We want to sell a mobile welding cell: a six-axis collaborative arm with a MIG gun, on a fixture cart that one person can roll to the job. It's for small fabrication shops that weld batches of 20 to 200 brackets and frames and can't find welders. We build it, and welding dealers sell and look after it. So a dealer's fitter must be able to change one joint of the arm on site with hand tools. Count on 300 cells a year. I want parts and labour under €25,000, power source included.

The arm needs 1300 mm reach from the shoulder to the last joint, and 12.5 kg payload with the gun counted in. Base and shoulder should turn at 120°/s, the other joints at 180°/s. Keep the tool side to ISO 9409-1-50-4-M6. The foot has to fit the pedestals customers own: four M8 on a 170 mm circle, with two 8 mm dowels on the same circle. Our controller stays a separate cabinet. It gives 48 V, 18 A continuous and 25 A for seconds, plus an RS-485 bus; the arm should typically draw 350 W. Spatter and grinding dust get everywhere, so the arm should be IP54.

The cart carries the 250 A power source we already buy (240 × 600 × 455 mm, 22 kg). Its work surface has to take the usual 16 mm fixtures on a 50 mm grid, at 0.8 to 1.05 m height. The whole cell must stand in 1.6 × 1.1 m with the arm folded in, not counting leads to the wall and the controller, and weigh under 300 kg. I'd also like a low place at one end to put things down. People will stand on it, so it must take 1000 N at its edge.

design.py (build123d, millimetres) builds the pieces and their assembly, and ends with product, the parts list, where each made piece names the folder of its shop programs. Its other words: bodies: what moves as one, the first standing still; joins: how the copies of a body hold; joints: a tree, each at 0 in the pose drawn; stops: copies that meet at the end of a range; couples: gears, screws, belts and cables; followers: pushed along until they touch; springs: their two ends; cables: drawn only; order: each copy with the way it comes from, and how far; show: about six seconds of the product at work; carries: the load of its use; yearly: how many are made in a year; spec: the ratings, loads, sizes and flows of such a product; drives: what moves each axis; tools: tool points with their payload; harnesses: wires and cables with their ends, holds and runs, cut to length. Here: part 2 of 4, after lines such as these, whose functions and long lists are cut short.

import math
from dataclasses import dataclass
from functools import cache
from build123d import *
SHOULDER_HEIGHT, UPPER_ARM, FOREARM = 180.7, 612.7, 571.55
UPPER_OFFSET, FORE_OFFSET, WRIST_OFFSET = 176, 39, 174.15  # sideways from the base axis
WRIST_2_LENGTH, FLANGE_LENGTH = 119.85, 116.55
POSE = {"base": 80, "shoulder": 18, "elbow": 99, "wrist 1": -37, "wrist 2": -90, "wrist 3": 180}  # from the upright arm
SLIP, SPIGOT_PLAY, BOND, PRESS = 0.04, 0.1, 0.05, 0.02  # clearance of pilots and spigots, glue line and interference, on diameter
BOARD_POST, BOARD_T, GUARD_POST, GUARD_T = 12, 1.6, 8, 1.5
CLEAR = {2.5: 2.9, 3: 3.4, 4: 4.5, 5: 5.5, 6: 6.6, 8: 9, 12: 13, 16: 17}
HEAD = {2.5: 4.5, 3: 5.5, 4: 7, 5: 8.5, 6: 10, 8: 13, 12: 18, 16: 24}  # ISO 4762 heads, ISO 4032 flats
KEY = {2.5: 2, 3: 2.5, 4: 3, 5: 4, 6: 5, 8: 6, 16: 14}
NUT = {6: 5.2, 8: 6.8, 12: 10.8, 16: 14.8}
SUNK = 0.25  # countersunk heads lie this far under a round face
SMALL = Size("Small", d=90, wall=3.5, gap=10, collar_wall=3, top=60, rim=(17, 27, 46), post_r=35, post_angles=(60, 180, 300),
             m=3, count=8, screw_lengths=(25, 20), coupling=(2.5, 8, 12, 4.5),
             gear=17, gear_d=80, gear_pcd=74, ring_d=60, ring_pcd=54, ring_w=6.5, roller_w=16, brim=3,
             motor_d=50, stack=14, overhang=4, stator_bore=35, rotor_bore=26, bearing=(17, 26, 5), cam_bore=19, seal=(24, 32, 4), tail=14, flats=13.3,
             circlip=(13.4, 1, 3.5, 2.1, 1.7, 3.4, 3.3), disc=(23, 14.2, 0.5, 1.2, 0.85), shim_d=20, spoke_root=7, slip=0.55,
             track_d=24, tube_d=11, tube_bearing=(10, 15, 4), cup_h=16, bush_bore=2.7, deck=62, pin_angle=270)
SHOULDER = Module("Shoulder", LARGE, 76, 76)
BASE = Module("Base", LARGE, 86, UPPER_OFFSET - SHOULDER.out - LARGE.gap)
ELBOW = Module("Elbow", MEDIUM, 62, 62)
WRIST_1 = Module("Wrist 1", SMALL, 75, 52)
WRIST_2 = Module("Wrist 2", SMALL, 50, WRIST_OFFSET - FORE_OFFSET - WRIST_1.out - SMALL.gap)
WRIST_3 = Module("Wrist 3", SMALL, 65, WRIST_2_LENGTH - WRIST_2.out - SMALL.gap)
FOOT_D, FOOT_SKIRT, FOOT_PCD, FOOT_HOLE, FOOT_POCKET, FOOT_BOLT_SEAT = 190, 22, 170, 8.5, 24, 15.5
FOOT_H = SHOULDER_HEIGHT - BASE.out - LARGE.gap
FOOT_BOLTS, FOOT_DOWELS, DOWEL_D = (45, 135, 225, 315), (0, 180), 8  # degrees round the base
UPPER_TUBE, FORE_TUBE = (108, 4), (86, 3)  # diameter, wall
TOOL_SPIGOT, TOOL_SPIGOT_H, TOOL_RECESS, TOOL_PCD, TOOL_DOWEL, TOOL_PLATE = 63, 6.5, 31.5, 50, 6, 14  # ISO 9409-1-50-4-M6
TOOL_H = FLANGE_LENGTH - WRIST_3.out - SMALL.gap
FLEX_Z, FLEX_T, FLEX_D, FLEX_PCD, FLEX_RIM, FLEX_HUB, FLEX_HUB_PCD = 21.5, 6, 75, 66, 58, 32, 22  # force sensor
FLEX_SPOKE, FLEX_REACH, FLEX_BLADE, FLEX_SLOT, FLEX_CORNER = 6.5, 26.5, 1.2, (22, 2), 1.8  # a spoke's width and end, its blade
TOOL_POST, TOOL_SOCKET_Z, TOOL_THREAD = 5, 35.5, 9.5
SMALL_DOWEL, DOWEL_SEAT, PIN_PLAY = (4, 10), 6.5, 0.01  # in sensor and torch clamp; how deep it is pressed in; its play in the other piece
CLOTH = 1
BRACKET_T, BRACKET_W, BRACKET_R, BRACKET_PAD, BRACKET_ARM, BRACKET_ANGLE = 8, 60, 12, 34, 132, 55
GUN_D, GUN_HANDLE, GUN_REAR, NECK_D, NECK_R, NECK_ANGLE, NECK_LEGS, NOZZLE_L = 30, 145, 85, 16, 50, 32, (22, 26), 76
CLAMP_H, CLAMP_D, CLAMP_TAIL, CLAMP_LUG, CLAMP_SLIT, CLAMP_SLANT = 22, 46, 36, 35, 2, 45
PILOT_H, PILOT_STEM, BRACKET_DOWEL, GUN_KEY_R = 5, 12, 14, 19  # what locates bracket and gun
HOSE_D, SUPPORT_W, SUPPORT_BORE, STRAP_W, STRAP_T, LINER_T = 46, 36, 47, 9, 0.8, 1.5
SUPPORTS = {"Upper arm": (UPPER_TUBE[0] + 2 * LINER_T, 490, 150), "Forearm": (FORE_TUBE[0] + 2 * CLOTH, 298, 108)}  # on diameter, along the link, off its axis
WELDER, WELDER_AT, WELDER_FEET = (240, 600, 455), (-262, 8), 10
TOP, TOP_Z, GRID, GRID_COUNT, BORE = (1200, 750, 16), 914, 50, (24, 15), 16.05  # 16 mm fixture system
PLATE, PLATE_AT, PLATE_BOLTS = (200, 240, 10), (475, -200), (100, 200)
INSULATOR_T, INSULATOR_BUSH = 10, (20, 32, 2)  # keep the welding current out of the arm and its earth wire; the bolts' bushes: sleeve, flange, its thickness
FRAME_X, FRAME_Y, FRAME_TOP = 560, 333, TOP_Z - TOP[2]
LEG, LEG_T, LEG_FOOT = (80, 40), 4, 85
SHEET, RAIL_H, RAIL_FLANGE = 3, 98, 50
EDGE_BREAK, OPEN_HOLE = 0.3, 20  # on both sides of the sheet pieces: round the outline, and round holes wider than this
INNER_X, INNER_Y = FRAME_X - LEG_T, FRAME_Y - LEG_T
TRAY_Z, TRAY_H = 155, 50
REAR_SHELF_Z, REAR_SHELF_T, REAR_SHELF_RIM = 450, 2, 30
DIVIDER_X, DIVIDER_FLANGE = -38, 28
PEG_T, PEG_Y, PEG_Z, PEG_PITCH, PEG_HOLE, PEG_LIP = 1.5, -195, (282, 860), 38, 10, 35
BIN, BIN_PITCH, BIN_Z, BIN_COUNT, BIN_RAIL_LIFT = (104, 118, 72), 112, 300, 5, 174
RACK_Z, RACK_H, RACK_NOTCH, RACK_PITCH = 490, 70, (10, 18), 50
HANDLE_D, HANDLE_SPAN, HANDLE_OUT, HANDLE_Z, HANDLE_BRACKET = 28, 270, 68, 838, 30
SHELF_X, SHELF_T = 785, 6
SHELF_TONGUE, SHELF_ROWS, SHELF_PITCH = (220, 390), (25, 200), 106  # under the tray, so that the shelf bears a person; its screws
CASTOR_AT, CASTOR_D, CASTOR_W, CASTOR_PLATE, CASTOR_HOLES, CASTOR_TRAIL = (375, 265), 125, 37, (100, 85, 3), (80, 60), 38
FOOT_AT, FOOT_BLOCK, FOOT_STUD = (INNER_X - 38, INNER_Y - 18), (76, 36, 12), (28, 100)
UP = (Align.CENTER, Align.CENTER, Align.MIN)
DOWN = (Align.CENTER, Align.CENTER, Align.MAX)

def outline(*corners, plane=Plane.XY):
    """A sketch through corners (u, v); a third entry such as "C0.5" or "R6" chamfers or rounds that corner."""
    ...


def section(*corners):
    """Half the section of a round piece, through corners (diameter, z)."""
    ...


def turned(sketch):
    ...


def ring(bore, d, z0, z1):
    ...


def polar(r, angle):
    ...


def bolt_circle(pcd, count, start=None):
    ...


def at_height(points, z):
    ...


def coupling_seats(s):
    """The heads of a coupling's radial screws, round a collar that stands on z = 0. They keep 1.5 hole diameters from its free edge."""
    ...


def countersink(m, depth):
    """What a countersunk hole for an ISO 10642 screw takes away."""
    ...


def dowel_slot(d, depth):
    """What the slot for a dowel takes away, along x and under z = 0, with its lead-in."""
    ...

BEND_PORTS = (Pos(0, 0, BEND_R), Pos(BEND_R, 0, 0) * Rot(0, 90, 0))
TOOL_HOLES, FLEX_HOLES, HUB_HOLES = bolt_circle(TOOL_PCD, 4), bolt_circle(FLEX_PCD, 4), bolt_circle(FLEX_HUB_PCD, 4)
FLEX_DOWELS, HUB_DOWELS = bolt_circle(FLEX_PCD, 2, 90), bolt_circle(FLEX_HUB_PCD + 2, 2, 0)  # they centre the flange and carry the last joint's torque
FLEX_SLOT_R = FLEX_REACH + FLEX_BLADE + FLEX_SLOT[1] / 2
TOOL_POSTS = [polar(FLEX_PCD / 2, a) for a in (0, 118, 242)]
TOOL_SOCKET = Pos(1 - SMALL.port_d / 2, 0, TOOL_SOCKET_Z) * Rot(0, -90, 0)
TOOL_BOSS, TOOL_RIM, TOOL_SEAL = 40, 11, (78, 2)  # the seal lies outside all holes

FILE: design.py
def sensor_housing_section():
    s, z, floor, gland = SMALL, TOOL_RIM + 0.5, TOOL_PLATE + 0.5, TOOL_SEAL[0] + 2 * 0.8 * TOOL_SEAL[1]
    return section((s.port_d, z, "C0.3"), (s.port_d, TOOL_H), (s.collar_d, TOOL_H), (s.collar_d, TOOL_H + s.collar), (s.spigot_d, TOOL_H + s.collar, "C0.4"),
                   (s.spigot_d, TOOL_H),
                   (FLEX_D + 0.4, TOOL_H, "C0.3"), (FLEX_D + 0.4, FLEX_Z), (FLEX_RIM + 1, FLEX_Z), (FLEX_RIM + 1, FLEX_Z - 2), (TOOL_BOSS + 1, FLEX_Z - 2),
                   (TOOL_BOSS + 1, floor), (TOOL_SEAL[0] + 1, floor), (TOOL_SEAL[0] + 1, z + 2.2), (gland, z + 2.2), (gland, z, "C0.3"))


def make_sensor_housing():
    with BuildPart() as housing:
        revolve(sensor_housing_section(), Axis.Z)
        with Locations(*[Pos(0, 0, TOOL_H) * seat for seat in coupling_seats(SMALL)]):
            add(countersink(SMALL.coupling[0], SMALL.collar_wall + 1), mode=Mode.SUBTRACT)
        with Locations(*at_height(FLEX_HOLES, FLEX_Z)):
            Cylinder(2, FLEX_Z, align=DOWN, mode=Mode.SUBTRACT)
        with Locations(*at_height(FLEX_DOWELS, FLEX_Z)):
            Cylinder(SMALL_DOWEL[0] / 2, FLEX_Z, align=DOWN, mode=Mode.SUBTRACT)
        with Locations(TOOL_SOCKET):  # M8 x 0.5 for the tool socket
            Cylinder(4, 8, align=DOWN, mode=Mode.SUBTRACT)
            Cylinder(5.5, 2, align=UP, mode=Mode.SUBTRACT)
    return housing.part


def make_flexure():
    """Four spokes between hub and rim. Their bending up and down gives Fz, Mx and My, their bending sideways Fx, Fy and Mz. Each ends on a thin blade that
    yields along it, so that a side force bends the two spokes across it: 10 N give about 6 microstrain sideways, and 7 along the axis."""
    with BuildPart() as flexure:
        Cylinder(FLEX_D / 2, FLEX_T, align=UP)
        with BuildSketch() as windows:
            Circle(FLEX_RIM / 2)
            Rectangle(2 * FLEX_REACH, 2 * FLEX_REACH, mode=Mode.INTERSECT)
            Circle(FLEX_HUB / 2 + 0.5, mode=Mode.SUBTRACT)
            Rectangle(FLEX_D, FLEX_SPOKE, mode=Mode.SUBTRACT)
            Rectangle(FLEX_SPOKE, FLEX_D, mode=Mode.SUBTRACT)
            fillet(windows.vertices().filter_by(lambda v: min(abs(v.X), abs(v.Y)) < FLEX_SPOKE), FLEX_CORNER)
            fillet(windows.vertices().filter_by(lambda v: math.hypot(v.X, v.Y) > FLEX_RIM / 2 - 0.01), 2 * FLEX_CORNER)
            with PolarLocations(FLEX_SLOT_R, 4):
                SlotOverall(*FLEX_SLOT, rotation=90)
        extrude(amount=FLEX_T, mode=Mode.SUBTRACT)
        for points, d in ((FLEX_HOLES, CLEAR[4]), (HUB_HOLES, CLEAR[5]), (FLEX_DOWELS + HUB_DOWELS, SMALL_DOWEL[0] + PIN_PLAY), (TOOL_POSTS, 3)):
            with Locations(*points):
                Hole(d / 2)
    return flexure.part


def make_gauge_foil():
    """Six half bridges: three with their gauges at a spoke's two ends, three with them at its two edges."""
    with BuildPart() as foil:
        with BuildSketch():
            Rectangle(2 * FLEX_REACH, 5)
            Rectangle(5, 2 * FLEX_REACH)
            Circle(6)
            with PolarLocations(FLEX_REACH - 5, 4):
                Rectangle(10, FLEX_SPOKE - 0.5)
        extrude(amount=0.3)
    return foil.part


TOOL_BOARD_R, TOOL_BOARD_FLAT, TOOL_BOARD_HOLE = 37, 22, 20
TOOL_PLUGS = {"J1": (0, 28), "J2": (0, -26), "J3": (-16, 15)}  # arm, gauges, tool socket
TOOL_TIE, TOOL_TIE_HOLES = (0, 13), (6, 2.6)  # the arm's wires are tied down through two holes: their distance and size
GAUGE_NETS = ("+3V3", *[f"GAUGE_{k + 1}" for k in range(6)], "GND")
TOOL_NETS = ("AI2", "AI3", "DI1", "DI0", "+24V", "DO1", "DO0", "GND")


def make_tool_board():
    with BuildPart() as board:
        with BuildSketch():
            Circle(TOOL_BOARD_R)
            with Locations((-TOOL_BOARD_FLAT, 0)):
                Rectangle(FLEX_D, FLEX_D, align=(Align.MAX, Align.CENTER), mode=Mode.SUBTRACT)
            Circle(TOOL_BOARD_HOLE / 2, mode=Mode.SUBTRACT)
            with Locations(*TOOL_POSTS):
                Circle(1.6, mode=Mode.SUBTRACT)
            with Locations(TOOL_TIE), GridLocations(TOOL_TIE_HOLES[0], 0, 2, 1):
                Circle(TOOL_TIE_HOLES[1] / 2, mode=Mode.SUBTRACT)
        extrude(amount=BOARD_T)
    return board.part


def make_socket(thread, flange, nose):
    """A round panel socket; its thread points to -z."""
    with BuildPart() as socket:
        revolve(section((0, -6), (thread, -6), (thread, 0), (flange, 0), (flange, 2), (thread, 2), (thread, nose, "C0.4"), (thread - 2, nose),
                        (thread - 2, nose - 1), (0, nose - 1)), Axis.Z)
        with Locations(*at_height([(0, 0), *bolt_circle(thread / 2, 7)], nose)):
            Cylinder(thread / 20, 4, align=DOWN, mode=Mode.SUBTRACT)
    return socket.part


# ================================================================ standard parts
def make_screw(kind, m, length):
    """ISO 4762 cap, ISO 7380 button or ISO 10642 countersunk screw."""
    top, key = {"ISO4762": (m, KEY[m]), "ISO7380": (0.55 * m, 0.63 * m), "ISO10642": (0, 0.63 * m)}[kind]
    head = {"ISO4762": [(m, 0), (HEAD[m], 0), (HEAD[m], top, f"C{m / 12}")],
            "ISO7380": [(m, 0), (1.75 * m + 0.45 * (m < 6), 0), (1.75 * m, 0.2 * m, f"R{0.3 * m}"), (0.85 * m, top)],
            "ISO10642": [(m, -0.62 * m), (2.24 * m, 0)]}[kind]
    with BuildPart() as screw:
        revolve(section((0, -length), (m, -length, f"C{m / 10}"), *head, (0, top)), Axis.Z)
        with BuildSketch(Plane.XY.offset(top)):
            RegularPolygon(key / 2, 6, major_radius=False)
        extrude(amount=-0.55 * m if kind == "ISO4762" else -0.35 * m, mode=Mode.SUBTRACT)
    return screw.part


def make_nut(m, locking=False):
    """ISO 4032 nut, or ISO 7040 nut with a nylon ring."""
    with BuildPart() as nut:
        with BuildSketch():
            RegularPolygon(HEAD[m] / 2, 6, major_radius=False)
        extrude(amount=NUT[m])
        if locking:
            with Locations((0, 0, NUT[m])):
                Cone(0.47 * HEAD[m], 0.4 * HEAD[m], 0.3 * m, align=UP)
        Hole(m / 2)
    return nut.part


def make_post(length):
    """Hexagon standoff M3, with its stud below."""
    stud = post_stud(length)
    with BuildPart() as post:
        revolve(section((0, -stud), (3, -stud, "C0.3"), (3, -0.75), (2.35, -0.75), (2.35, 0), (6.49, 0, "C0.44"), (6.49, length, "C0.44"), (0, length)), Axis.Z)
        with BuildSketch():
            RegularPolygon(2.75, 6, major_radius=False, rotation=30)
        extrude(amount=length, both=True, mode=Mode.INTERSECT)
        with Locations((0, 0, length)):
            Cylinder(1.5, stud, align=DOWN, mode=Mode.SUBTRACT)
    return post.part


def post_stud(length):
    return 4 if length == TOOL_POST else 6


def make_serrated_washer():
    """DIN 6798 A for M6, drawn pressed flat."""
    with BuildPart() as washer:
        add(ring(6.4, 11, 0, SERRATED_T))
        with PolarLocations(5.5, 12):
            Box(2.2, 0.5, SERRATED_T, align=UP, mode=Mode.SUBTRACT)
    return washer.part


def make_dowel(d, length):
    return turned(section((0, 0), (d, 0, f"C{d / 10}"), (d, length, f"C{d / 10}"), (0, length)))


def make_tie_mount():
    with BuildPart() as mount:
        Box(12.5, 12.5, 1.2, align=UP)
        Box(5, 7, 4, align=UP)
        with Locations((0, 0, 1.2)):
            Box(3, 7, 1.5, align=UP, mode=Mode.SUBTRACT)
    return mount.part


def make_o_ring(bore, cord):
    with BuildPart() as o_ring:
        Torus((bore + cord) / 2, cord / 2)
    return o_ring.part


# ================================================================ spatter jacket
# Each hood is a few round bags, (place, rows of inside diameter and height), cut off at its cuffs: (x from, to), (z from, to).
ALONG_X = Rot(0, 90, 0)
HOODS = {
    "Elbow": ([(Pos(), [(132, -72), (152, -38, "R40"), (152, 30, "R40"), (124, 72)]),
               (ALONG_X, [(120, 0), (120, 84, "R6"), (UPPER_TUBE[0], 94, "R6"), (UPPER_TUBE[0], 110)])], (-90, 101), (-ELBOW.out, 64)),
    "Forearm": ([(Pos(), [(140, -2, "R34"), (146, 44, "R40"), (140, 64, "R10"), (140, 84)]),
                 (ALONG_X, [(44, -52, "R20"), (112, -4, "R50"), (130, 40, "R60"), (128, 92, "R30"), (112, 128, "R30"), (114, 156, "R30"), (102, 188, "R30"),
                            (104, 220, "R30"), (96, 254, "R30"), (FORE_TUBE[0], 274, "R10"),
                            (FORE_TUBE[0], 322, "R10"), (102, 350, "R30"), (98, 380, "R30"), (108, 414, "R30"), (102, 446, "R30"), (110, 480, "R30"),
                            (104, FOREARM)]),
                 (Pos(FOREARM, 0, 0), [(122, -74, "R34"), (126, 20, "R40"), (112, 58, "R10"), (SMALL.d, 68, "R4"), (SMALL.d, 84)])], (-90, FOREARM + 90),
                (-90, 74)),
    "Wrist 2": ([(Pos(), [(100, -60), (100, 64, "R18")]), (ALONG_X, [(95, 0), (95, 51.5, "R2"), (SMALL.port_d, 55, "R2"), (SMALL.port_d, 70)])], (-60, 58.5),
                (-WRIST_2.out, 70)),
    "Wrist 3": ([(Pos(), [(106, -120), (106, -78, "R3"), (120, -68, "R4"), (100, -58, "R3"), (100, 64, "R18")]),
                 (ALONG_X, [(95, 0), (95, 58, "R4"), (SMALL.port_d, 63, "R4"), (SMALL.port_d, 80)])], (-70, 68), (-108, 70)),
}
# A hood is sewn along its inner seam; hook-and-loop tape closes the outer one, so that it opens like a shell: hood, (x from, to)
CLOSURE_W, SUPPORT_GAP = 20, (SUPPORTS["Forearm"][1] - SUPPORT_W / 2, SUPPORTS["Forearm"][1] + SUPPORT_W / 2)
CLOSURES = {**{name: (name, hood[1]) for name, hood in HOODS.items()},
            "Forearm": ("Forearm", (HOODS["Forearm"][1][0], SUPPORT_GAP[0])), "Wrist 1": ("Forearm", (SUPPORT_GAP[1], HOODS["Forearm"][1][1]))}
STUD_D, STUD_H, STUDS = 13, 2, {"Wrist 1": (340, 450, 560)}  # press studs that keep the long tape shut, along the forearm
# Straps that bind and cinch the cuffs: hood, place, inside diameter of the cloth, from, to
CUFFS = {"Elbow": ("Elbow", ALONG_X, UPPER_TUBE[0], 96, 101), "Forearm": ("Forearm", Pos(), 140, 66, 74), "Wrist 1": ("Forearm", Pos(FOREARM, 0, 0), SMALL.d, 70, 74),
         "Wrist 3": ("Wrist 3", Pos(), 106, -108, -98)}


@cache
def hood_body(name, grow):
    """What a hood encloses (grow = 0), or the hood with its cloth."""
    with BuildPart() as body:
        for place, rows in HOODS[name][0]:
            right = [(r[0] / 2, *r[1:]) for r in rows]
            whole = outline(*right, *[(-r[0], *r[1:]) for r in right[::-1]]).face()
            with BuildSketch(Plane(place * Plane.XZ.location)):
                add(Face(whole.outer_wire().offset_2d(grow)) if grow else whole)
                split(bisect_by=Plane.YZ)
            revolve(axis=Axis.Z.located(place))
        fillet(body.edges().filter_by(GeomType.BSPLINE), 4 - grow)
    return body.part


@cache
def make_hood_half(name, side):
    if side < 0:
        return mirror(make_hood_half(name, 1), Plane.XZ)
    _, (x0, x1), (z0, z1) = HOODS[name]
    with BuildPart() as half:
        add(hood_body(name, CLOTH))
        add(hood_body(name, 0), mode=Mode.SUBTRACT)
        with Locations((x0, 0, z0)):
            Box(x1 - x0, 100, z1 - z0, align=Align.MIN, mode=Mode.INTERSECT)
    return half.part


def make_cuff(name):
    _, place, d, z0, z1 = CUFFS[name]
    with BuildPart() as cuff, Locations(place):
        add(ring(d + 2 * CLOTH, d + 5 * CLOTH, z0, z1))
    return cuff.part


def make_closure(name):
    hood, (x0, x1) = CLOSURES[name]
    z0, z1 = HOODS[hood][2]
    with BuildPart() as tape:
        add(hood_body(hood, 2 * CLOTH))
        with Locations((x0, -CLOSURE_W / 2, z0)):
            Box(x1 - x0, CLOSURE_W, z1 - z0, align=Align.MIN, mode=Mode.INTERSECT)
        for x in STUDS.get(name, ()):
            ray = Axis((x, 0.1, 0), (0, 0, -1))
            seat, normal = min(hood_body(hood, 2 * CLOTH).find_intersection_points(ray), key=lambda hit: hit[0].Z)
            with Locations(Plane(seat, z_dir=normal)):
                add(turned(section((0, -CLOTH), (STUD_D, -CLOTH), (STUD_D, STUD_H, "R1.5"), (0, STUD_H))))
        add(hood_body(hood, CLOTH), mode=Mode.SUBTRACT)
        for cuff in (cuff for cuff in CUFFS if CUFFS[cuff][0] == hood):
            add(make_cuff(cuff), mode=Mode.SUBTRACT)
    return tape.solids().sort_by(SortBy.VOLUME)[-1]


# ================================================================ torch, cable supports, power source
def folded(points, t, r, plane):
    """The section of a sheet t thick that lies left of the line through points, with bends of inside radius r."""
    p = [Vector(q) for q in points]
    ways = [(b - a).normalized() for a, b in zip(p, p[1:])]
    near, far = [], []
    for point, before, after in zip(p, [ways[0], *ways], [*ways, ways[-1]]):
        shift = (before + after).rotate(Axis.Z, 90) * (t / (1 + before.dot(after)))
        turn = before.cross(after).Z
        radii = [[], []] if abs(turn) < 1e-9 else [[f"R{r + t}"], [f"R{r}"]][::1 if turn > 0 else -1]
        near.append((point.X, point.Y, *radii[0]))
        far.append((point.X + shift.X, point.Y + shift.Y, *radii[1]))
    return outline(*near, *far[::-1], plane=plane)


BRACKET_SLOPE = Pos(-BRACKET_PAD, 0, 0) * Rot(0, -BRACKET_ANGLE, 0)  # on the arm's upper face, -x down the slope
GUN = BRACKET_SLOPE * Pos(-BRACKET_ARM, 0, 0) * Rot(0, CLAMP_SLANT, 0) * Pos(-CLAMP_TAIL, 0, 0)
CLAMP_SCREWS = [BRACKET_SLOPE * Pos(-BRACKET_ARM - 3, y, -BRACKET_T) * Rot(180, 0, 0) for y in (-10, 10)]
CLAMP_DOWELS = [BRACKET_SLOPE * Pos(-BRACKET_ARM - 3, y, 0) for y in (-18, 18)]
CLAMP_SLOT = CLAMP_DOWELS[1] * Rot(0, 0, 90)
CLAMP_PINS = [*[GUN.inverse() * seat * Rot(180, 0, 0) for seat in CLAMP_DOWELS], Pos(GUN_KEY_R, 0, CLAMP_H / 2)]  # the last one keys the gun
BRACKET_PIN = Pos(TOOL_PCD / 2, 0)
BUTTON = BRACKET_SLOPE * Pos(-72, 0, -BRACKET_T)
BUTTON_SCREWS = [BUTTON * Pos(x, 0, BRACKET_T) for x in (-10, 10)]
PINCH_SCREW = Pos(6 - CLAMP_LUG, -10, 0) * Rot(90, 0, 0)
NECK_SCREW = Pos(NECK_D / 2 + 8, 0, 16 - GUN_HANDLE) * ALONG_X  # locks the neck against turning
NOZZLE = Pos(NECK_R, 0, -GUN_HANDLE - NECK_LEGS[0]) * Rot(0, -NECK_ANGLE, 0) * Pos(-NECK_R, 0, -NECK_LEGS[1])


def torch_bracket_blank():
    end = (BRACKET_SLOPE * Pos(-BRACKET_ARM - 14, 0, 0)).position
    with BuildPart() as blank:
        extrude(folded([(TOOL_PCD / 2 + 8, 0), (-BRACKET_PAD, 0), (end.X, end.Z)], BRACKET_T, BRACKET_R, Plane.XZ), amount=BRACKET_W / 2, both=True)
    return blank.part


def make_torch_bracket():
    with BuildPart() as bracket:
        add(torch_bracket_blank())
        for places, m in ((at_height(TOOL_HOLES, 0), 6), (CLAMP_SCREWS, 5), (BUTTON_SCREWS, 4)):
            with Locations(*places):
                Cylinder(CLEAR[m] / 2, BRACKET_T, align=DOWN, mode=Mode.SUBTRACT)
        for places, d in (([Pos()], PILOT_STEM), ([BRACKET_PIN], TOOL_DOWEL), (CLAMP_DOWELS[:1], SMALL_DOWEL[0] + PIN_PLAY)):
            with Locations(*places):
                Cylinder(d / 2, BRACKET_T, align=DOWN, mode=Mode.SUBTRACT)
        with Locations(CLAMP_SLOT):
            add(dowel_slot(SMALL_DOWEL[0], BRACKET_T), mode=Mode.SUBTRACT)
    return bracket.part


def bracket_pilot_section():
    stem, d = PILOT_STEM + 2 * PRESS, TOOL_RECESS - SLIP
    return section((0, -BRACKET_T), (stem, -BRACKET_T, "C0.5"), (stem, 0), (d, 0), (d, PILOT_H, "C0.8"), (0, PILOT_H))


def make_bracket_pilot():
    """Centres the bracket in the recess of the ISO 9409-1-50-4-M6 flange."""
    return turned(bracket_pilot_section())


def torch_clamp_plan():
    r, tail = CLAMP_D / 2, CLAMP_TAIL + CLAMP_H / 2 - 2
    return outline((tail, -r), (tail, r), (-10, r, "R18"), (-r, 10, "R11"), (-CLAMP_LUG, 10, "R2"), (-CLAMP_LUG, -10, "R2"), (-r, -10, "R11"), (-10, -r, "R18"))


def make_torch_clamp():
    with BuildPart() as clamp:
        extrude(torch_clamp_plan(), amount=CLAMP_H / 2, both=True)
        Hole(GUN_D / 2)
        Box(CLAMP_LUG, CLAMP_SLIT, CLAMP_H, align=(Align.MAX, Align.CENTER, Align.CENTER), mode=Mode.SUBTRACT)
        split(bisect_by=Plane(GUN.inverse() * BRACKET_SLOPE))
        with Locations(*[GUN.inverse() * seat for seat in CLAMP_SCREWS]):
            Cylinder(2.5, BRACKET_T + 9.5, align=DOWN, mode=Mode.SUBTRACT)
        with Locations(*CLAMP_PINS):
            Cylinder(SMALL_DOWEL[0] / 2, DOWEL_SEAT, align=DOWN, mode=Mode.SUBTRACT)
        with Locations(PINCH_SCREW):
            Cylinder(CLEAR[5] / 2, 10, align=DOWN, mode=Mode.SUBTRACT)
            Cylinder(2.5, 20, align=DOWN, mode=Mode.SUBTRACT)
    return clamp.part


def make_gun_handle():
    z = CLAMP_H / 2
    with BuildPart() as handle:
        revolve(section((NECK_D, -GUN_HANDLE), (GUN_D - 6, -GUN_HANDLE), (GUN_D, 8 - GUN_HANDLE, "R5"), (GUN_D, z), (41, z), (42, GUN_REAR - 22),
                        (48, GUN_REAR - 10, "R5"), (44, GUN_REAR, "R3"), (6, GUN_REAR), (6, 25 - GUN_HANDLE), (NECK_D, 25 - GUN_HANDLE)), Axis.Z)
        with Locations(NECK_SCREW):
            Cylinder(3, 10, align=DOWN, mode=Mode.SUBTRACT)
        with Locations(CLAMP_PINS[-1]):  # the keyway that clocks the neck
            Box(SMALL_DOWEL[0] + 1, SMALL_DOWEL[0] + SLIP, 4, align=UP, mode=Mode.SUBTRACT)
    return handle.part


def make_gun_neck():
    bent, end = [(p.position.X, p.position.Z) for p in (NOZZLE * Pos(0, 0, NECK_LEGS[1]), NOZZLE * Pos(0, 0, -30))]
    with BuildPart() as neck:
        with BuildLine(Plane.XZ):
            leg = Line((0, 25 - GUN_HANDLE), (0, -GUN_HANDLE - NECK_LEGS[0]))
            TangentArc(leg @ 1, bent, tangent=(0, -1))
            Line(bent, end)
        with BuildSketch(Plane.XY.offset(25 - GUN_HANDLE)):
            Circle(NECK_D / 2)
            Circle(4, mode=Mode.SUBTRACT)
        sweep()
    return neck.part


def make_gun_nozzle():
    with BuildPart() as nozzle:
        revolve(section((NECK_D, 0), (20, 0, "C1"), (20, -3), (25, -3, "C1"), (25, -11, "C1"), (23, -11), (23, -50, "R20"), (18, -NOZZLE_L), (15.5, -NOZZLE_L),
                        (19, -50), (19, -24), (NECK_D, -24)), Axis.Z)
        for z, height, flats, count in ((-7, 8, 23.2, 8), (-16, 6, 21, 2)):  # spanner flats on collar and body
            with Locations((0, 0, z)), PolarLocations(flats / 2 + 2, count):
                Box(4, 12, height, mode=Mode.SUBTRACT)
        for z in (-23, -40, -47):  # the seam behind the sleeve, and the grooves beside its knurl
            add(ring(22, 24, z, z + 0.8), mode=Mode.SUBTRACT)
        with Locations((0, 0, -43.1)), PolarLocations(11.5, 36):
            Box(0.6, 0.6, 7, rotation=(0, 0, 45), mode=Mode.SUBTRACT)
    return nozzle.part


def make_contact_tip():
    with BuildPart() as tip:
        revolve(section((1.4, 1 - NOZZLE_L), (5, 1 - NOZZLE_L), (8, 9 - NOZZLE_L), (8, -46), (12, -44), (12, -30), (8, -30), (8, -22), (5, -22), (5, -42),
                        (1.4, -44)), Axis.Z)
        with Locations((0, 0, -37)):  # the diffuser's gas holes
            Cylinder(1.2, 14, rotation=(90, 0, 0), mode=Mode.SUBTRACT)
    return tip.part


def make_teach_button():
    with BuildPart() as button:
        extrude(outline((18, 0), (-24, 0), (-24, -12), (-56, -12, "R3"), (-56, -25, "R4"), (30, -25, "R4"), (30, -12, "R3"), (18, -12), plane=Plane.XZ),
                amount=15, both=True)
        with GridLocations(20, 0, 2, 1):
            Cylinder(2, 10, align=DOWN, mode=Mode.SUBTRACT)
    return button.part


STRAP_Z = [side * (SUPPORT_W - STRAP_W - 5) / 2 for side in (-1, 1)]


def strap_loop(d):
    """The band of a hose clip, round a tube and through the foot of a support."""
    lean = 37
    with BuildSketch() as loop:
        for r, mode in ((d / 2 + STRAP_T, Mode.ADD), (d / 2, Mode.SUBTRACT)):
            with BuildLine():
                back = CenterArc((0, 0), r, lean, 360 - 2 * lean)
                sides = [PolarLine(back @ 0, 6, lean - 90), PolarLine(back @ 1, 6, 90 - lean)]
                TangentArc(sides[0] @ 1, sides[1] @ 1, tangent=sides[0] % 1)
            make_face(mode=mode)
    return loop.sketch


def make_cable_support(name):
    d, _, reach = SUPPORTS[name]
    with BuildPart() as support:
        extrude(outline((d / 2 - 8, -18), (d / 2 + 6, -18, "R5"), (d / 2 + 6, 18, "R5"), (d / 2 - 8, 18)), amount=SUPPORT_W / 2, both=True)
        Cylinder(10, reach, rotation=(0, 90, 0), align=UP)
        with Locations((reach, 0)):
            Cylinder(SUPPORT_BORE / 2 + 5, 26)
            Hole(SUPPORT_BORE / 2)
        Hole(d / 2)
        for z in STRAP_Z:
            extrude(Pos(0, 0, z) * strap_loop(d), amount=STRAP_W / 2, both=True, mode=Mode.SUBTRACT)
    return support.part


def make_support_strap(name):
    d = SUPPORTS[name][0]
    with BuildPart() as strap:
        extrude(strap_loop(d), amount=STRAP_W / 2, both=True)
        with Locations(Pos(0, d / 2 + 5, 0) * ALONG_X):  # the worm and its housing
            Cylinder(4.8, 18)
            Cylinder(3.5, 17, align=UP)
    return strap.part


WELDER_HANDLE = Pos(0, 60 - WELDER[1] / 2, WELDER[2] - 6)


def welder_face(inset):
    w, h = WELDER[0] / 2 - inset, WELDER[2] - inset
    return outline((-w, inset), (w, inset), (w, h, f"R{12 - inset}"), (-w, h, f"R{12 - inset}"), plane=Plane.XZ)


def screw_head():
    """A pan head with its cross recess."""
    with BuildPart() as head:
        revolve(section((0, -0.5), (10, -0.5), (10, 3, "R2"), (0, 3)), Axis.Z)
        with Locations((0, 0, 3)), PolarLocations(0, 2, angular_range=180):
            Box(5, 1, 3, mode=Mode.SUBTRACT)
    return head.part


def make_welder_case():
    with BuildPart() as case:
        extrude(welder_face(0), amount=WELDER[1] / 2, both=True)
        for side in (-1, 1):
            extrude(Pos(0, side * WELDER[1] / 2, 0) * welder_face(6), amount=10, both=True, mode=Mode.SUBTRACT)
        with Locations((0, 0, WELDER[2])):  # the lid's sunken middle
            Box(WELDER[0] - 80, WELDER[1], 6, mode=Mode.SUBTRACT)
        with Locations((0, 0, 28)), GridLocations(WELDER[0], 0, 2, 1):  # the seams of the side covers, at the base and at the lid
            Box(3, WELDER[1], 1.5, mode=Mode.SUBTRACT)
        with Locations((0, 0, WELDER[2])), GridLocations(WELDER[0] - 100, 0, 2, 1):
            Box(1.5, WELDER[1], 3, mode=Mode.SUBTRACT)
        with Locations(*[on_end(side * WELDER[0] / 2, k * (WELDER[1] / 2 - 22), z, side) for side in SIDES for k in (-1, 0, 1) for z in (50, 210, 370) if k or z != 210]):
            add(screw_head())
        with GridLocations(WELDER[0] - 60, WELDER[1] - 200, 2, 2):  # feet
            Cylinder(15, WELDER_FEET, align=DOWN)
        with Locations(WELDER_HANDLE):
            add(make_welder_handle(), mode=Mode.SUBTRACT)
    return case.part


def make_welder_grille():
    with BuildPart() as panel:
        extrude(welder_face(6), amount=8, dir=(0, -1, 0))
        with BuildSketch(Plane.XZ.offset(8)), Locations((6, 178)), GridLocations(14, 150, 12, 2):
            SlotOverall(140, 7, rotation=90)
        extrude(amount=-6, mode=Mode.SUBTRACT)
        with Locations(*[on_front(side * (WELDER[0] / 2 - 18), z, -8) for side in SIDES for z in (30, WELDER[2] - 50, WELDER[2] - 22)]):
            add(screw_head())
    return panel.part


WELDER_SOCKETS = {name: (Pos(x, 8, z) * Rot(-90, 0, 0), d)
                  for name, x, z, d in (("gun", 50, 275, 44), ("work", -60, 135, 44), ("sense", -30, 225, 24), ("control", 0, 340, 24), ("gas", -40, 320, 16),
                                        ("mains", -85, 300, 28))}


def make_welder_panel():
    with BuildPart() as panel:
        extrude(welder_face(6), amount=8, dir=(0, 1, 0))
        for place, d in WELDER_SOCKETS.values():
            with Locations(place):
                Cylinder(d / 2, 12, align=UP)
        with Locations(Plane.XZ.offset(-8)), Locations((0, 400)), GridLocations(120, 0, 2, 1):
            Cone(13, 16, 16, align=DOWN)
    return panel.part


def make_welder_handle():
    with BuildPart() as handle:
        with BuildSketch():
            RectangleRounded(150, 90, 14)
            with Locations((0, -20)):
                RectangleRounded(120, 28, 6, mode=Mode.SUBTRACT)
        extrude(amount=13)
        fillet(handle.edges().group_by(Axis.Z)[-1], 3)
        with BuildSketch(Plane.XY.offset(13)), Locations((0, 20)):  # the well of its two screws
            SlotOverall(70, 18)
        extrude(amount=-4, mode=Mode.SUBTRACT)
        with Locations((0, 20, 9)), GridLocations(50, 0, 2, 1):
            add(screw_head())
        with Locations((0, 15)):  # its barbs snap into the lid
            Box(151, 20, 1.5, align=UP)
    return handle.part


def make_work_clamp():
    """Grips the table's edge, and returns the welding current"""
    t = TOP[2]
    with BuildPart() as clamp:
        extrude(outline((0, 0), (-18, 0), (-18, 12, "R3"), (14, 12, "R6"), (14, -t - 20, "R6"), (-18, -t - 20, "R3"), (-18, -t - 8), (0, -t - 8),
                        plane=Plane.XZ), amount=12, both=True)
        with Locations((-9, 0, -t)):
            Cylinder(5, 45, align=DOWN)
        with Locations((-9, 0, -t - 39)):
            Cylinder(2.5, 50, rotation=(90, 0, 0))
    return clamp.part


# ================================================================ cart; its sheet pieces are drawn where they stand
SIDES = (-1, 1)
TURNED_ROUND = Rot(0, 0, 180)


def on_front(x, z, y=-FRAME_Y):
    return Pos(x, y, z) * Rot(90, 0, 0)


def on_end(x, y, z, way):
    return Pos(x, y, z) * Rot(0, 90 * way, 0)


def both_sides(seats):
    return [turn * seat for turn in (Pos(), TURNED_ROUND) for seat in seats]


def rectangle_points(length, width):
    return [(a * length / 2, b * width / 2) for a in SIDES for b in SIDES]


SILL_Z = TRAY_Z + 30
LEG_SCREWS = both_sides([on_front(side * (FRAME_X - x), z) for side in SIDES
                         for x, z in ((58, FRAME_TOP - 25), (28, FRAME_TOP - 55), (58, FRAME_TOP - 85), (28, SILL_Z), (58, SILL_Z))]
                        + [on_end(side * FRAME_X, 26 - FRAME_Y, z, side) for side in SIDES for z in (FRAME_TOP - 50, SILL_Z)])
DIVIDER_SCREWS = [Pos(DIVIDER_X + 17, side * INNER_Y, z) * Rot(-90 * side, 0, 0) for side in SIDES for z in (FRAME_TOP - 62, FRAME_TOP - 82, SILL_Z)]
RACK_SCREWS = [on_end(-FRAME_X - SHEET, side * (FRAME_Y - 26), RACK_Z + z, -1) for side in SIDES for z in (26, 54)]
PEG_X = (DIVIDER_X + SHEET, INNER_X - SHEET)
PEG_SCREWS = [*[on_end(DIVIDER_X, PEG_Y - 60, z, -1) for z in (530, 760)], on_end(INNER_X, PEG_Y - 25, PEG_Z[1] - 20, 1)]
PEG_MIDDLE = sum(PEG_X) / 2
BIN_RAIL_Z = BIN_Z + BIN[2] - 45

BIN_RAIL_SCREWS = [on_front(PEG_MIDDLE + side * 4 * PEG_PITCH, BIN_RAIL_Z + 12, PEG_Y - SHEET) for side in SIDES]
PEG_SPARE_HOLES = [seat * Pos(0, BIN_RAIL_LIFT, 0) for seat in BIN_RAIL_SCREWS]  # a higher place for the bin rail
SHELF_SCREWS = [Pos(INNER_X - x, y, TRAY_Z + SHEET) for x in SHELF_ROWS for y in ((k - 1.5) * SHELF_PITCH for k in range(4))]
REAR_SCREW_Z = REAR_SHELF_Z - 18
REAR_SHELF_SCREWS = [on_end(DIVIDER_X, -140, REAR_SCREW_Z, -1), on_end(DIVIDER_X, 270, REAR_SCREW_Z, -1), on_end(FRAME_X, FRAME_Y - 26, REAR_SCREW_Z, 1),
                     on_front(PEG_MIDDLE + 6 * PEG_PITCH, REAR_SCREW_Z, PEG_Y)]
EARTH_STUD = on_front(-420, SILL_Z, INNER_Y - SHEET)
TOP_EARTH, TOP_EARTH_DEPTH, LUG_T, SERRATED_T = (-9 * GRID, FRAME_Y + 33), 10, 1.5, 0.7  # the top's own earth screw, underneath; lugs and washers
HANDLE_SCREWS = [on_end(SHEET - INNER_X, side * (HANDLE_SPAN + HANDLE_BRACKET) / 2, HANDLE_Z, 1) for side in SIDES]
TOP_SCREWS = [(x, side * 6 * GRID) for x in (-7 * GRID, 7 * GRID) for side in SIDES]
CASTORS = rectangle_points(2 * CASTOR_AT[0], 2 * CASTOR_AT[1])
CASTOR_BOLTS = [(x + u, y + v) for x, y in CASTORS for u, v in rectangle_points(*CASTOR_HOLES)]
TABLE_BORES = [((i - (GRID_COUNT[0] - 1) / 2) * GRID, (k - (GRID_COUNT[1] - 1) / 2) * GRID) for k in range(GRID_COUNT[1]) for i in range(GRID_COUNT[0])]
TOP_CORNER, TOP_CHAMFER, TOP_UNDER_CHAMFER = 10, 1.2, 0.5


def deburred(panel, t):
    """A sheet piece t thick with the edges of its outline and open holes broken, as the brushes leave them between laser and brake."""
    with BuildPart() as piece:
        add(panel)
        normals = {}
        for face in piece.faces():
            rims = [face.outer_wire(), *[hole for hole in face.inner_wires() if hole.length > math.pi * OPEN_HOLE]]
            for edge in (edge for rim in rims for edge in rim.edges() if abs(edge.length - t) > 0.01):
                normals.setdefault(edge, []).append(face.normal_at(edge @ 0.5))
        chamfer([edge for edge, sides in normals.items() if len(sides) == 2 and abs(sides[0].dot(sides[1])) < 0.1], EDGE_BREAK)
    return piece.part


def table_plate(t):
    with BuildPart() as plate:
        with BuildSketch():
            RectangleRounded(*TOP[:2], TOP_CORNER)
        extrude(amount=-t)
    return plate.part


def make_table_top():
    c, under, t = TOP_CHAMFER, TOP_UNDER_CHAMFER, TOP[2]
    with BuildPart() as top:
        add(table_plate(t))
        chamfer(top.edges().group_by(Axis.Z)[-1], c)
        chamfer(top.edges().group_by(Axis.Z)[0], under)
        with Locations(*TABLE_BORES):
            add(turned(section((0, 0), (BORE + 2 * c, 0), (BORE, -c), (BORE, under - t), (BORE + 2 * under, -t), (0, -t))), mode=Mode.SUBTRACT)
        with Locations(*at_height(TOP_SCREWS, -SUNK)):
            add(countersink(8, t), mode=Mode.SUBTRACT)
        with Locations((*TOP_EARTH, -t)):
            Cylinder(3, TOP_EARTH_DEPTH, align=UP, mode=Mode.SUBTRACT)
    return top.part


def plate_blank(t):
    with BuildPart() as plate:
        with BuildSketch():
            RectangleRounded(*PLATE[:2], 5)
        extrude(amount=-t)
        with Locations(*rectangle_points(*PLATE_BOLTS)):
            Hole(INSULATOR_BUSH[0] / 2 + 0.25)
    return plate.part


def make_arm_plate():
    with BuildPart() as plate:
        add(plate_blank(PLATE[2]))
        with Locations(*[polar(FOOT_PCD / 2, a) for a in FOOT_BOLTS]):
            Hole(4)
        with Locations(*[polar(FOOT_PCD / 2, a) for a in FOOT_DOWELS]):
            Hole(DOWEL_D / 2)
    return plate.part


def make_insulating_plate():
    return plate_blank(INSULATOR_T)


def make_insulating_bush():
    (sleeve, flange, t), bore, length = INSULATOR_BUSH, 16.4, PLATE[2] + INSULATOR_T / 2
    return turned(section((bore, -length), (sleeve, -length, "C0.5"), (sleeve, 0), (flange, 0), (flange, t), (bore, t)))


def make_leg(side):
    """The front leg on that side, which is also the rear leg on the other."""
    corner = [(side * (FRAME_X - LEG[0]), -FRAME_Y), (side * FRAME_X, -FRAME_Y), (side * FRAME_X, LEG[1] - FRAME_Y)][::side]
    with BuildPart() as leg:
        extrude(folded(corner, LEG_T, LEG_T, Plane.XY.offset(LEG_FOOT)), amount=FRAME_TOP - LEG_FOOT, dir=(0, 0, 1))
        with Locations(*LEG_SCREWS, *both_sides(RACK_SCREWS + REAR_SHELF_SCREWS)):
            Cylinder(CLEAR[6] / 2, 10, align=DOWN, mode=Mode.SUBTRACT)
    return leg.part


def make_foot_block():
    """Fills the leg's corner, and is welded to both of its flanges."""
    with BuildPart() as block:
        Box(*FOOT_BLOCK, align=UP)
        fillet(block.edges().filter_by(Axis.Z), LEG_T + 1)
        Hole(CLEAR[12] / 2)
    return block.part


def make_long_rail(turn):
    """Drawn at the front; the rear one is turned round into its place."""
    with BuildPart() as rail:
        extrude(folded([(RAIL_FLANGE - INNER_Y, FRAME_TOP), (-INNER_Y, FRAME_TOP), (-INNER_Y, FRAME_TOP - RAIL_H)], SHEET, SHEET, Plane.YZ), amount=INNER_X - 6,
                both=True)
        for seats, d in ((LEG_SCREWS + [turn * seat for seat in DIVIDER_SCREWS], CLEAR[6]), (at_height(TOP_SCREWS, FRAME_TOP), CLEAR[8]),
                         (at_height([p for p in TABLE_BORES if p[1] == -6 * GRID], FRAME_TOP), 18)):
            with Locations(*seats):
                Cylinder(d / 2, 10, align=DOWN, mode=Mode.SUBTRACT)
    return rail.part


def make_end_rail():
    low = FRAME_TOP - RAIL_H
    with BuildPart() as rail:
        extrude(folded([(18 - INNER_X, FRAME_TOP), (-INNER_X, FRAME_TOP), (-INNER_X, low)], SHEET, SHEET, Plane.XZ), amount=INNER_Y - RAIL_FLANGE - 1,
                both=True)
        with Locations((-INNER_X, 0, low)):
            Box(SHEET, 2 * INNER_Y - 12, RAIL_H - 12, align=(Align.MIN, Align.CENTER, Align.MIN))
        for seats, d in ((LEG_SCREWS + both_sides(PEG_SCREWS), CLEAR[6]), (HANDLE_SCREWS, CLEAR[8])):
            with Locations(*seats):
                Cylinder(d / 2, 8, align=DOWN, mode=Mode.SUBTRACT)
    return rail.part


def make_tray():
    high = TRAY_Z + TRAY_H
    with BuildPart() as tray:
        for plane, across, along in ((Plane.XZ, INNER_X, INNER_Y), (Plane.YZ, INNER_Y, INNER_X)):
            extrude(folded([(-across, high), (-across, TRAY_Z), (across, TRAY_Z), (across, high)], SHEET, SHEET, plane), amount=along - 10, both=True)
        for seats, d in (([*LEG_SCREWS, *SHELF_SCREWS, *DIVIDER_SCREWS, EARTH_STUD], CLEAR[6]), (at_height(CASTOR_BOLTS, TRAY_Z + SHEET), CLEAR[8])):
            with Locations(*seats):
                Cylinder(d / 2, 8, align=DOWN, mode=Mode.SUBTRACT)
    return tray.part


def make_divider():
    x, y, low = DIVIDER_X + DIVIDER_FLANGE, INNER_Y - SHEET, TRAY_Z + 2 * SHEET
    with BuildPart() as divider:
        extrude(folded([(x, y), (DIVIDER_X, y), (DIVIDER_X, -y), (x, -y)], SHEET, SHEET, Plane.XY.offset(low)), amount=FRAME_TOP - 40 - low, dir=(0, 0, 1))
        with Locations(*DIVIDER_SCREWS, *PEG_SCREWS, *REAR_SHELF_SCREWS):
            Cylinder(CLEAR[6] / 2, 8, align=DOWN, mode=Mode.SUBTRACT)
    return divider.part


def peg_hole(column, row):
    return PEG_MIDDLE + (column - 6.5) * PEG_PITCH, PEG_Z[0] + 60 + row * PEG_PITCH


def make_pegboard():
    front, back = 9 - INNER_Y, PEG_Y + PEG_T
    with BuildPart() as board:
        extrude(folded([(PEG_X[1], front), (PEG_X[1], back), (PEG_X[0], back), (PEG_X[0], front)], PEG_T, PEG_T, Plane.XY.offset(PEG_Z[0])),
                amount=PEG_Z[1] - PEG_Z[0], dir=(0, 0, 1))
        extrude(folded([(back - PEG_LIP, PEG_Z[0] - 6), (back, PEG_Z[0] - 6), (back, PEG_Z[0])], PEG_T, PEG_T, Plane.YZ.offset(PEG_MIDDLE)),
                amount=(PEG_X[1] - PEG_X[0]) / 2 - 6, both=True)
        with Locations(*[on_front(*peg_hole(c, r), PEG_Y) for c in range(14) for r in range(13)]):
            Box(PEG_HOLE, PEG_HOLE, 4 * PEG_T, mode=Mode.SUBTRACT)
        with Locations(*PEG_SCREWS, *BIN_RAIL_SCREWS, *PEG_SPARE_HOLES, *LEG_SCREWS, *REAR_SHELF_SCREWS):
            Cylinder(CLEAR[6] / 2, 10, align=DOWN, mode=Mode.SUBTRACT)
    return board.part


def make_rear_shelf():
    """Lies behind the pegboard; three rims turn down, the open side's turns up."""
    (x0, x1), y0, y1, z, t, rim = (PEG_X[0], INNER_X), PEG_Y + PEG_T, INNER_Y, REAR_SHELF_Z, REAR_SHELF_T, REAR_SHELF_RIM
    with BuildPart() as shelf:
        extrude(folded([(x1, z - rim), (x1, z), (x0, z), (x0, z - rim)], t, t, Plane.XZ.offset(-(y0 + y1) / 2)), amount=(y1 - y0) / 2 - 12, both=True)
        extrude(folded([(y1 - t, z + rim), (y1 - t, z), (y0, z), (y0, z - rim)], t, t, Plane.YZ.offset((x0 + x1) / 2)), amount=(x1 - x0) / 2 - DIVIDER_FLANGE,
                both=True)
        with Locations(*REAR_SHELF_SCREWS):
            Cylinder(CLEAR[6] / 2, 8, align=DOWN, mode=Mode.SUBTRACT)
    return shelf.part


def make_bin_rail():
    z = BIN_RAIL_Z
    with BuildPart() as rail:
        extrude(folded([(PEG_Y, z - 8), (PEG_Y, z + 26), (PEG_Y - 14, z + 43)], SHEET, SHEET, Plane.YZ.offset(PEG_MIDDLE)), amount=BIN_COUNT * BIN_PITCH / 2,
                both=True)
        with Locations(*BIN_RAIL_SCREWS):
            Cylinder(CLEAR[6] / 2, 8, align=DOWN, mode=Mode.SUBTRACT)
    return rail.part


def make_clamp_rack():
    with BuildPart() as rack:
        extrude(folded([(-FRAME_X - 20, RACK_Z), (-FRAME_X, RACK_Z), (-FRAME_X, RACK_Z + RACK_H)], SHEET, SHEET, Plane.XZ), amount=FRAME_Y - 10, both=True)
        with BuildSketch(Plane.YZ.offset(-FRAME_X)), Locations((0, RACK_Z + RACK_H)), GridLocations(RACK_PITCH, 0, 11, 1):
            Rectangle(RACK_NOTCH[0], 2 * RACK_NOTCH[1])
        extrude(amount=-SHEET, mode=Mode.SUBTRACT)
        with Locations(*RACK_SCREWS):
            Cylinder(CLEAR[6] / 2, SHEET, align=DOWN, mode=Mode.SUBTRACT)
    return rack.part


def make_end_shelf():
    length, width = SHELF_TONGUE
    side = [(INNER_X - length, width / 2, "R5"), (FRAME_X + 4, width / 2, "R20"), (FRAME_X + 4, FRAME_Y, "R5"), (SHELF_X, FRAME_Y, "R5")]
    with BuildPart() as shelf:
        extrude(outline(*[(x, -y, r) for x, y, r in side], *side[::-1], plane=Plane.XY.offset(TRAY_Z)), amount=SHELF_T, dir=(0, 0, -1))
        with Locations(*[(SHELF_X - 70, way * (FRAME_Y - 45), TRAY_Z) for way in SIDES]):
            Hole(23)
        with Locations(*SHELF_SCREWS):
            Hole(CLEAR[6] / 2)
    return shelf.part


def handle_bracket_plan():
    return outline((0, -22), (0, 22), (-28, 16, "R60"), (-HANDLE_OUT - 20, 20, "R16"), (-HANDLE_OUT - 20, -20, "R16"), (-28, -16, "R60"))


def make_handle_bracket():
    with BuildPart() as bracket:
        extrude(handle_bracket_plan(), amount=HANDLE_BRACKET, dir=(0, 0, -1))
        with Locations((-HANDLE_OUT, 0)):
            Hole(HANDLE_D / 2 + 0.1, 20)
        with Locations(Pos(0, 0, -HANDLE_BRACKET / 2) * ALONG_X):
            Cylinder(4, 15, align=DOWN, mode=Mode.SUBTRACT)
    return bracket.part


CASTOR_AXLE = Pos(-CASTOR_TRAIL, 0, CASTOR_D / 2 - TRAY_Z) * Rot(90, 0, 0)


def make_castor_plate():
    """With the upper ball race and the riveted king pin."""
    with BuildPart() as plate:
        with BuildSketch():
            RectangleRounded(*CASTOR_PLATE[:2], 7.5)
            with Locations(*rectangle_points(*CASTOR_HOLES)):
                Circle(CLEAR[8] / 2, mode=Mode.SUBTRACT)
        extrude(amount=-CASTOR_PLATE[2])
        revolve(section((0, -3), (46, -3), (59, -8.4), (12, -8.4), (12, -17.1), (18, -17.1), (12, -20), (0, -20)), Axis.Z)
    return plate.part


def make_castor_fork():
    with BuildPart() as fork:
        with BuildSketch(Plane.XZ):
            with Locations((CASTOR_AXLE.position.X, CASTOR_AXLE.position.Z)):
                Circle(13)
            with Locations((0, -19.5)):
                Rectangle(64, 11)
            make_hull()
        extrude(amount=25, both=True)
        extrude(folded([(25, -TRAY_Z), (25, -14), (-25, -14), (-25, -TRAY_Z)], 3, 4.5, Plane.YZ), amount=CASTOR_D, both=True, mode=Mode.INTERSECT)
        extrude(outline((-20, -15), (-31, -15), (-40, -19), (-76, -19), (-108, -42), (-108, -47), (-75, -23), (-20, -23), plane=Plane.XZ), amount=18,
                both=True)  # the lock's pedal, drawn released; it swings round under the ends of the plate's screws
        revolve(section((0, -14), (63, -14), (59, -8.5), (0, -8.5)), Axis.Z)
        Hole(6.1)
        with Locations(CASTOR_AXLE):
            Cylinder(5, 66)
        with BuildSketch(Plane(CASTOR_AXLE).offset(25), Plane(CASTOR_AXLE).offset(-31.5)):  # the axle's head and nut
            RegularPolygon(8, 6, major_radius=False)
        extrude(amount=6.5)
    return fork.part


def make_castor_wheel():
    tread = CASTOR_W / 2
    side = [(10.2, 21.8), (22, 21.8), (22, 7.4), (82.5, 7.4), (82.5, tread - 1.1), (95, tread - 1.1), (95, tread), (CASTOR_D, tread, "R5.9")]
    with BuildPart() as wheel:
        with Locations(CASTOR_AXLE):
            add(turned(section(*[(c[0], -c[1], *c[2:]) for c in side], *side[::-1])))
    return wheel.part


FOOT_BALL = Pos(0, 0, 11 - FOOT_STUD[0])


def make_levelling_stud():
    with BuildPart() as stud:
        revolve(section((0, 0), (12, 0), (12, FOOT_STUD[1], "C1"), (0, FOOT_STUD[1])), Axis.Z)
        with BuildSketch():
            RegularPolygon(8.5, 6, major_radius=False)
        extrude(amount=-7)
        with Locations(FOOT_BALL):
            Sphere(8)
            Cylinder(4.6, 10, align=UP)
    return stud.part


def make_levelling_foot():
    with BuildPart() as foot:
        revolve(Pos(0, 0, -FOOT_STUD[0]) * section((0, 0), (80, 0), (80, 5.2, "R2"), (27, 11.6), (23, 14.8), (0, 14.8)), Axis.Z)
        with Locations(FOOT_BALL):
            Sphere(8.1, mode=Mode.SUBTRACT)
    return foot.part


def make_bin():
    """Open-fronted bin; the lip at its back snaps over the rail."""
    w, d, h = BIN
    with BuildPart() as box:
        extrude(outline((-SHEET, 0), (-SHEET, 23), (-20, 23), (-20, h - 13), (-15.3, h - 7.2), (-15.3, h - 5.3), (-20, h - 5.3), (-20, h - 2), (-8, h - 2),
                        (-8, h - 7), (-6, h - 7), (-6, h), (28 - d, h), (-d - 6, h / 2), (-d - 6, 20), (8 - d, 0), plane=Plane.YZ), amount=w / 2, both=True)
        extrude(outline((-22, 2), (-22, h + 1), (-d - 4, h + 1), (-d - 4, 21), (9 - d, 2), plane=Plane.YZ), amount=w / 2 - 2.5, both=True, mode=Mode.SUBTRACT)
        extrude(outline((8 - w / 2, h / 2 + 3), (16 - w / 2, 26), (w / 2 - 16, 26), (w / 2 - 8, h / 2 + 3), plane=Plane.XZ.offset(d + 5)), amount=2, both=True,
                mode=Mode.SUBTRACT)
        with Locations((0, 4 - d / 2, h - 7)), GridLocations(w + 2.5, 0, 2, 1):  # stacking ledges, and the ribs under them
            Box(2.5, d - 48, 2.5, align=UP)
            with GridLocations(0, d - 50, 1, 2):
                Box(2.5, 2, h - 7, align=DOWN)
    return box.part


# ================================================================ fixture kit and work
WORK_TUBE, WORK_AT = (35, 2.5, 160), (-425, 125)
FENCE_PIN, FENCE_SPAN, DIAMOND_LAND, DIAMOND_WAIST = (16, 14), 3 * GRID, 2, 13  # the fence's pins; the lands and the waist of the relieved one


def make_peg_hook():
    with BuildPart() as hook:
        with BuildSketch(Plane.XZ):
            with Locations((0, -14)):
                RectangleRounded(24, 52, 5)
            with Locations((0, -32)):
                Rectangle(8, 8, mode=Mode.SUBTRACT)
        extrude(amount=2)
        extrude(outline((-2, -24), (-4, -22, "R1.5"), (-4, -15, "R1.5"), (-2, -13), plane=Plane.YZ), amount=12, both=True)  # the pressed rib that holds the prong
        with Locations((0, -2, 0)):  # where the tongue is pressed back
            Box(8, 3, 8, mode=Mode.SUBTRACT)
        Box(PEG_HOLE, PEG_T, PEG_HOLE, align=(Align.CENTER, Align.MIN, Align.CENTER))
        with Locations((0, PEG_T, 0.25)):  # its barb snaps behind the board
            Box(PEG_HOLE, 1.5, PEG_HOLE + 0.5, align=(Align.CENTER, Align.MIN, Align.CENTER))
        with Locations((0, 0, -20)):
            Cylinder(3, 75, rotation=(90, 0, 0), align=UP)
    return hook.part


def make_flat_stop():
    """Hangs by the end of its slot, as does the angle stop; the vee block hangs by its bore."""
    with BuildPart() as stop:
        with BuildSketch(Plane.XZ), Locations((0, -75)):
            RectangleRounded(32, 170, 6)
            SlotOverall(150, 16, rotation=90, mode=Mode.SUBTRACT)
        extrude(amount=12)
        chamfer(stop.edges().group_by(Axis.Y)[0], 1.2)
    return stop.part


def make_angle_stop():
    with BuildPart() as stop:
        extrude(outline((-20, 12, "R4"), (-20, -140), (70, -140), (70, -112), (20, -100, "R10"), (20, 12, "R4"), plane=Plane.XZ), amount=25, dir=(0, -1, 0))
        with BuildSketch(Plane.XZ):
            with Locations((0, -45)):
                SlotOverall(90, 16, rotation=90)
            with Locations((PEG_PITCH - 8, -3 * PEG_PITCH - 8)):
                SlotOverall(56, 16)
        extrude(amount=25, mode=Mode.SUBTRACT)
        chamfer(stop.edges().group_by(Axis.Y)[0], 1.2)
    return stop.part


def make_vee_block():
    with BuildPart() as block:
        with Locations((0, 0, -8)):
            Cylinder(27, 40, rotation=(90, 0, 0), align=UP)
            Cylinder(8, 40, rotation=(90, 0, 0), align=UP, mode=Mode.SUBTRACT)
        extrude(outline((0, -24), (-20, -44), (20, -44)), amount=40, both=True, mode=Mode.SUBTRACT)
    return block.part


def make_lock_bolt():
    with BuildPart() as bolt:
        revolve(section((0, -40), (26, -40, "C2"), (26, -22, "C2"), (16, -22), (16, 14), (26, 14, "C1"), (26, 26), (23, 26), (23, 28), (26, 28), (26, 40, "C2"),
                        (17, 40), (10, 37), (0, 37)), Axis.Z)
        with Locations((0, 0, 14)), PolarLocations(13, 24, 7.5):  # the head's two knurled bands, drawn straight
            Box(1, 1, 26, rotation=(0, 0, 45), align=UP, mode=Mode.SUBTRACT)
        with BuildSketch(Plane.XY.offset(37)):
            RegularPolygon(KEY[8] / 2, 6, major_radius=False)
        extrude(amount=-5, mode=Mode.SUBTRACT)
    return bolt.part


def make_bar_clamp():
    """Its arm lies in a notch of the rack."""
    with BuildPart() as clamp:
        extrude(outline((62, 0), (62, 14), (-36, 14, "R14"), (-36, -170), (-22, -170), (-22, -88), (58, -88), (58, -74), (-22, -74), (-22, 0, "R4"),
                        plane=Plane.XZ), amount=4, both=True)
        with Locations((50, 0, -88)):
            Cylinder(4, 60, align=DOWN)
        with Locations((50, 0, -142)):
            Cylinder(3, 70, rotation=(0, 90, 0))
    return clamp.part


def make_locking_pliers():
    with BuildPart() as pliers:
        extrude(outline((48, -8), (48, 12, "R16"), (-40, 12, "R22"), (-40, -90, "R20"), (-15, -120), (-26, -240, "R5"), (-12, -240, "R5"), (3, -145),
                        (20, -232, "R5"), (34, -230, "R5"), (21, -120),
                        (48, -98, "R12"), (48, -82), (38, -82), (38, -92, "R6"), (0, -104, "R10"), (-28, -82, "R12"), (-28, 0, "R10"), (38, 0, "R6"), (38, -8),
                        plane=Plane.XZ), amount=4.5, both=True)
    return pliers.part


def make_work_tube():
    side, wall, length = WORK_TUBE
    with BuildPart() as tube:
        with BuildSketch(Plane.XZ):
            RectangleRounded(side, side, 2 * wall)
            RectangleRounded(side - 2 * wall, side - 2 * wall, wall, mode=Mode.SUBTRACT)
        extrude(amount=length / 2, both=True)
    return tube.part


def make_fence():
    """Stands in two bores of the table, against the work. One pin is round; the other is a diamond pin, whose lands take the clamping force
    and let the distance of the bores be 0.2 off."""
    face, (d, length) = WORK_TUBE[0] - GRID, FENCE_PIN
    flanks = [(d / 2, DIAMOND_LAND / 2), (0, DIAMOND_WAIST / 2), (-d / 2, DIAMOND_LAND / 2)]
    with BuildPart() as fence:
        extrude(outline((face, 0), (9, 0), (9, 34), (face + 4, 34), (face + 4, 56), (face, 56), plane=Plane.XZ), amount=85, both=True)
        with BuildSketch(), Locations((0, -FENCE_SPAN / 2)):
            Circle(d / 2)
        extrude(amount=-length)
        with BuildSketch(), Locations((0, FENCE_SPAN / 2)):
            Circle(d / 2)
            Polygon(*flanks, *[(-x, -y) for x, y in flanks], align=None, mode=Mode.INTERSECT)
        extrude(amount=-length)
    return fence.part


def make_side_clamp():
    """Post and pressure pad; the post stands in a bore of the table."""
    reach = 2 * GRID - WORK_TUBE[0]
    with BuildPart() as clamp:
        Box(22, 26, 42, align=UP)
        Cylinder(8, 14, align=DOWN)
        with Locations(Pos(-23, 0, 22) * ALONG_X):
            Cylinder(6, reach + 23, align=UP)
        with Locations((reach, 0, 2)):
            Box(22, 60, 28, align=(Align.MAX, Align.CENTER, Align.MIN))
    return clamp.part


def make_clamp_knob():
    with BuildPart() as knob:
        Cylinder(8, 8, align=UP)
        with BuildSketch(Plane.XY.offset(8)):
            Circle(19)
            with PolarLocations(21, 5):
                Circle(7, mode=Mode.SUBTRACT)
        extrude(amount=14)
        Cylinder(6, 12, align=UP, mode=Mode.SUBTRACT)
    return knob.part


# ================================================================ where everything stands
def port_of(module, frame):
    return frame * Pos(module.port, 0, 0) * ALONG_X


FLIP = Rot(180, 0, 0)
FOOT_FRAME = Pos(*PLATE_AT, TOP_Z + INSULATOR_T + PLATE[2])
J1 = FOOT_FRAME * Pos(0, 0, SHOULDER_HEIGHT) * Rot(0, 0, POSE["base"])
J2 = J1 * ALONG_X * Pos(0, 0, UPPER_OFFSET) * Rot(0, 0, 180 - POSE["shoulder"])
J3 = J2 * Pos(UPPER_ARM, 0, 0) * TURNED_ROUND
FORE = J3 * Pos(0, 0, FORE_OFFSET - UPPER_OFFSET) * Rot(0, 0, 180 - POSE["elbow"])
J4 = FORE * Pos(FOREARM, 0, 0) * Rot(0, 180, 0)
J5 = J4 * Pos(0, 0, FORE_OFFSET - WRIST_OFFSET) * Rot(0, 0, POSE["wrist 1"]) * ALONG_X * TURNED_ROUND
J6 = J5 * Pos(0, 0, -WRIST_2_LENGTH) * Rot(0, 0, POSE["wrist 2"]) * ALONG_X * TURNED_ROUND
TOOL = J6 * Pos(0, 0, -FLANGE_LENGTH) * Rot(0, 0, POSE["wrist 3"])
TORCH = TOOL * TURNED_ROUND  # the bracket points away from the flange's dowel hole
CHAIN = [  # module, its frame, the collar that its output sits in, the bodies of housing and output
    (BASE, J1, FOOT_FRAME * Pos(0, 0, FOOT_H), "shoulder link", "cart"),
    (SHOULDER, J2, port_of(BASE, J1), "upper arm", "shoulder link"),
    (ELBOW, J3, FORE * BEND_PORTS[0], "upper arm", "forearm"),
    (WRIST_1, J4, port_of(WRIST_2, J5), "forearm", "wrist 1 link"),
    (WRIST_2, J5, port_of(WRIST_3, J6), "wrist 1 link", "wrist 2 link"),
    (WRIST_3, J6, TOOL * Pos(0, 0, TOOL_H), "wrist 2 link", "tool"),
]
LINKS = ["cart", "shoulder link", "upper arm", "forearm", "wrist 1 link", "wrist 2 link", "tool"]
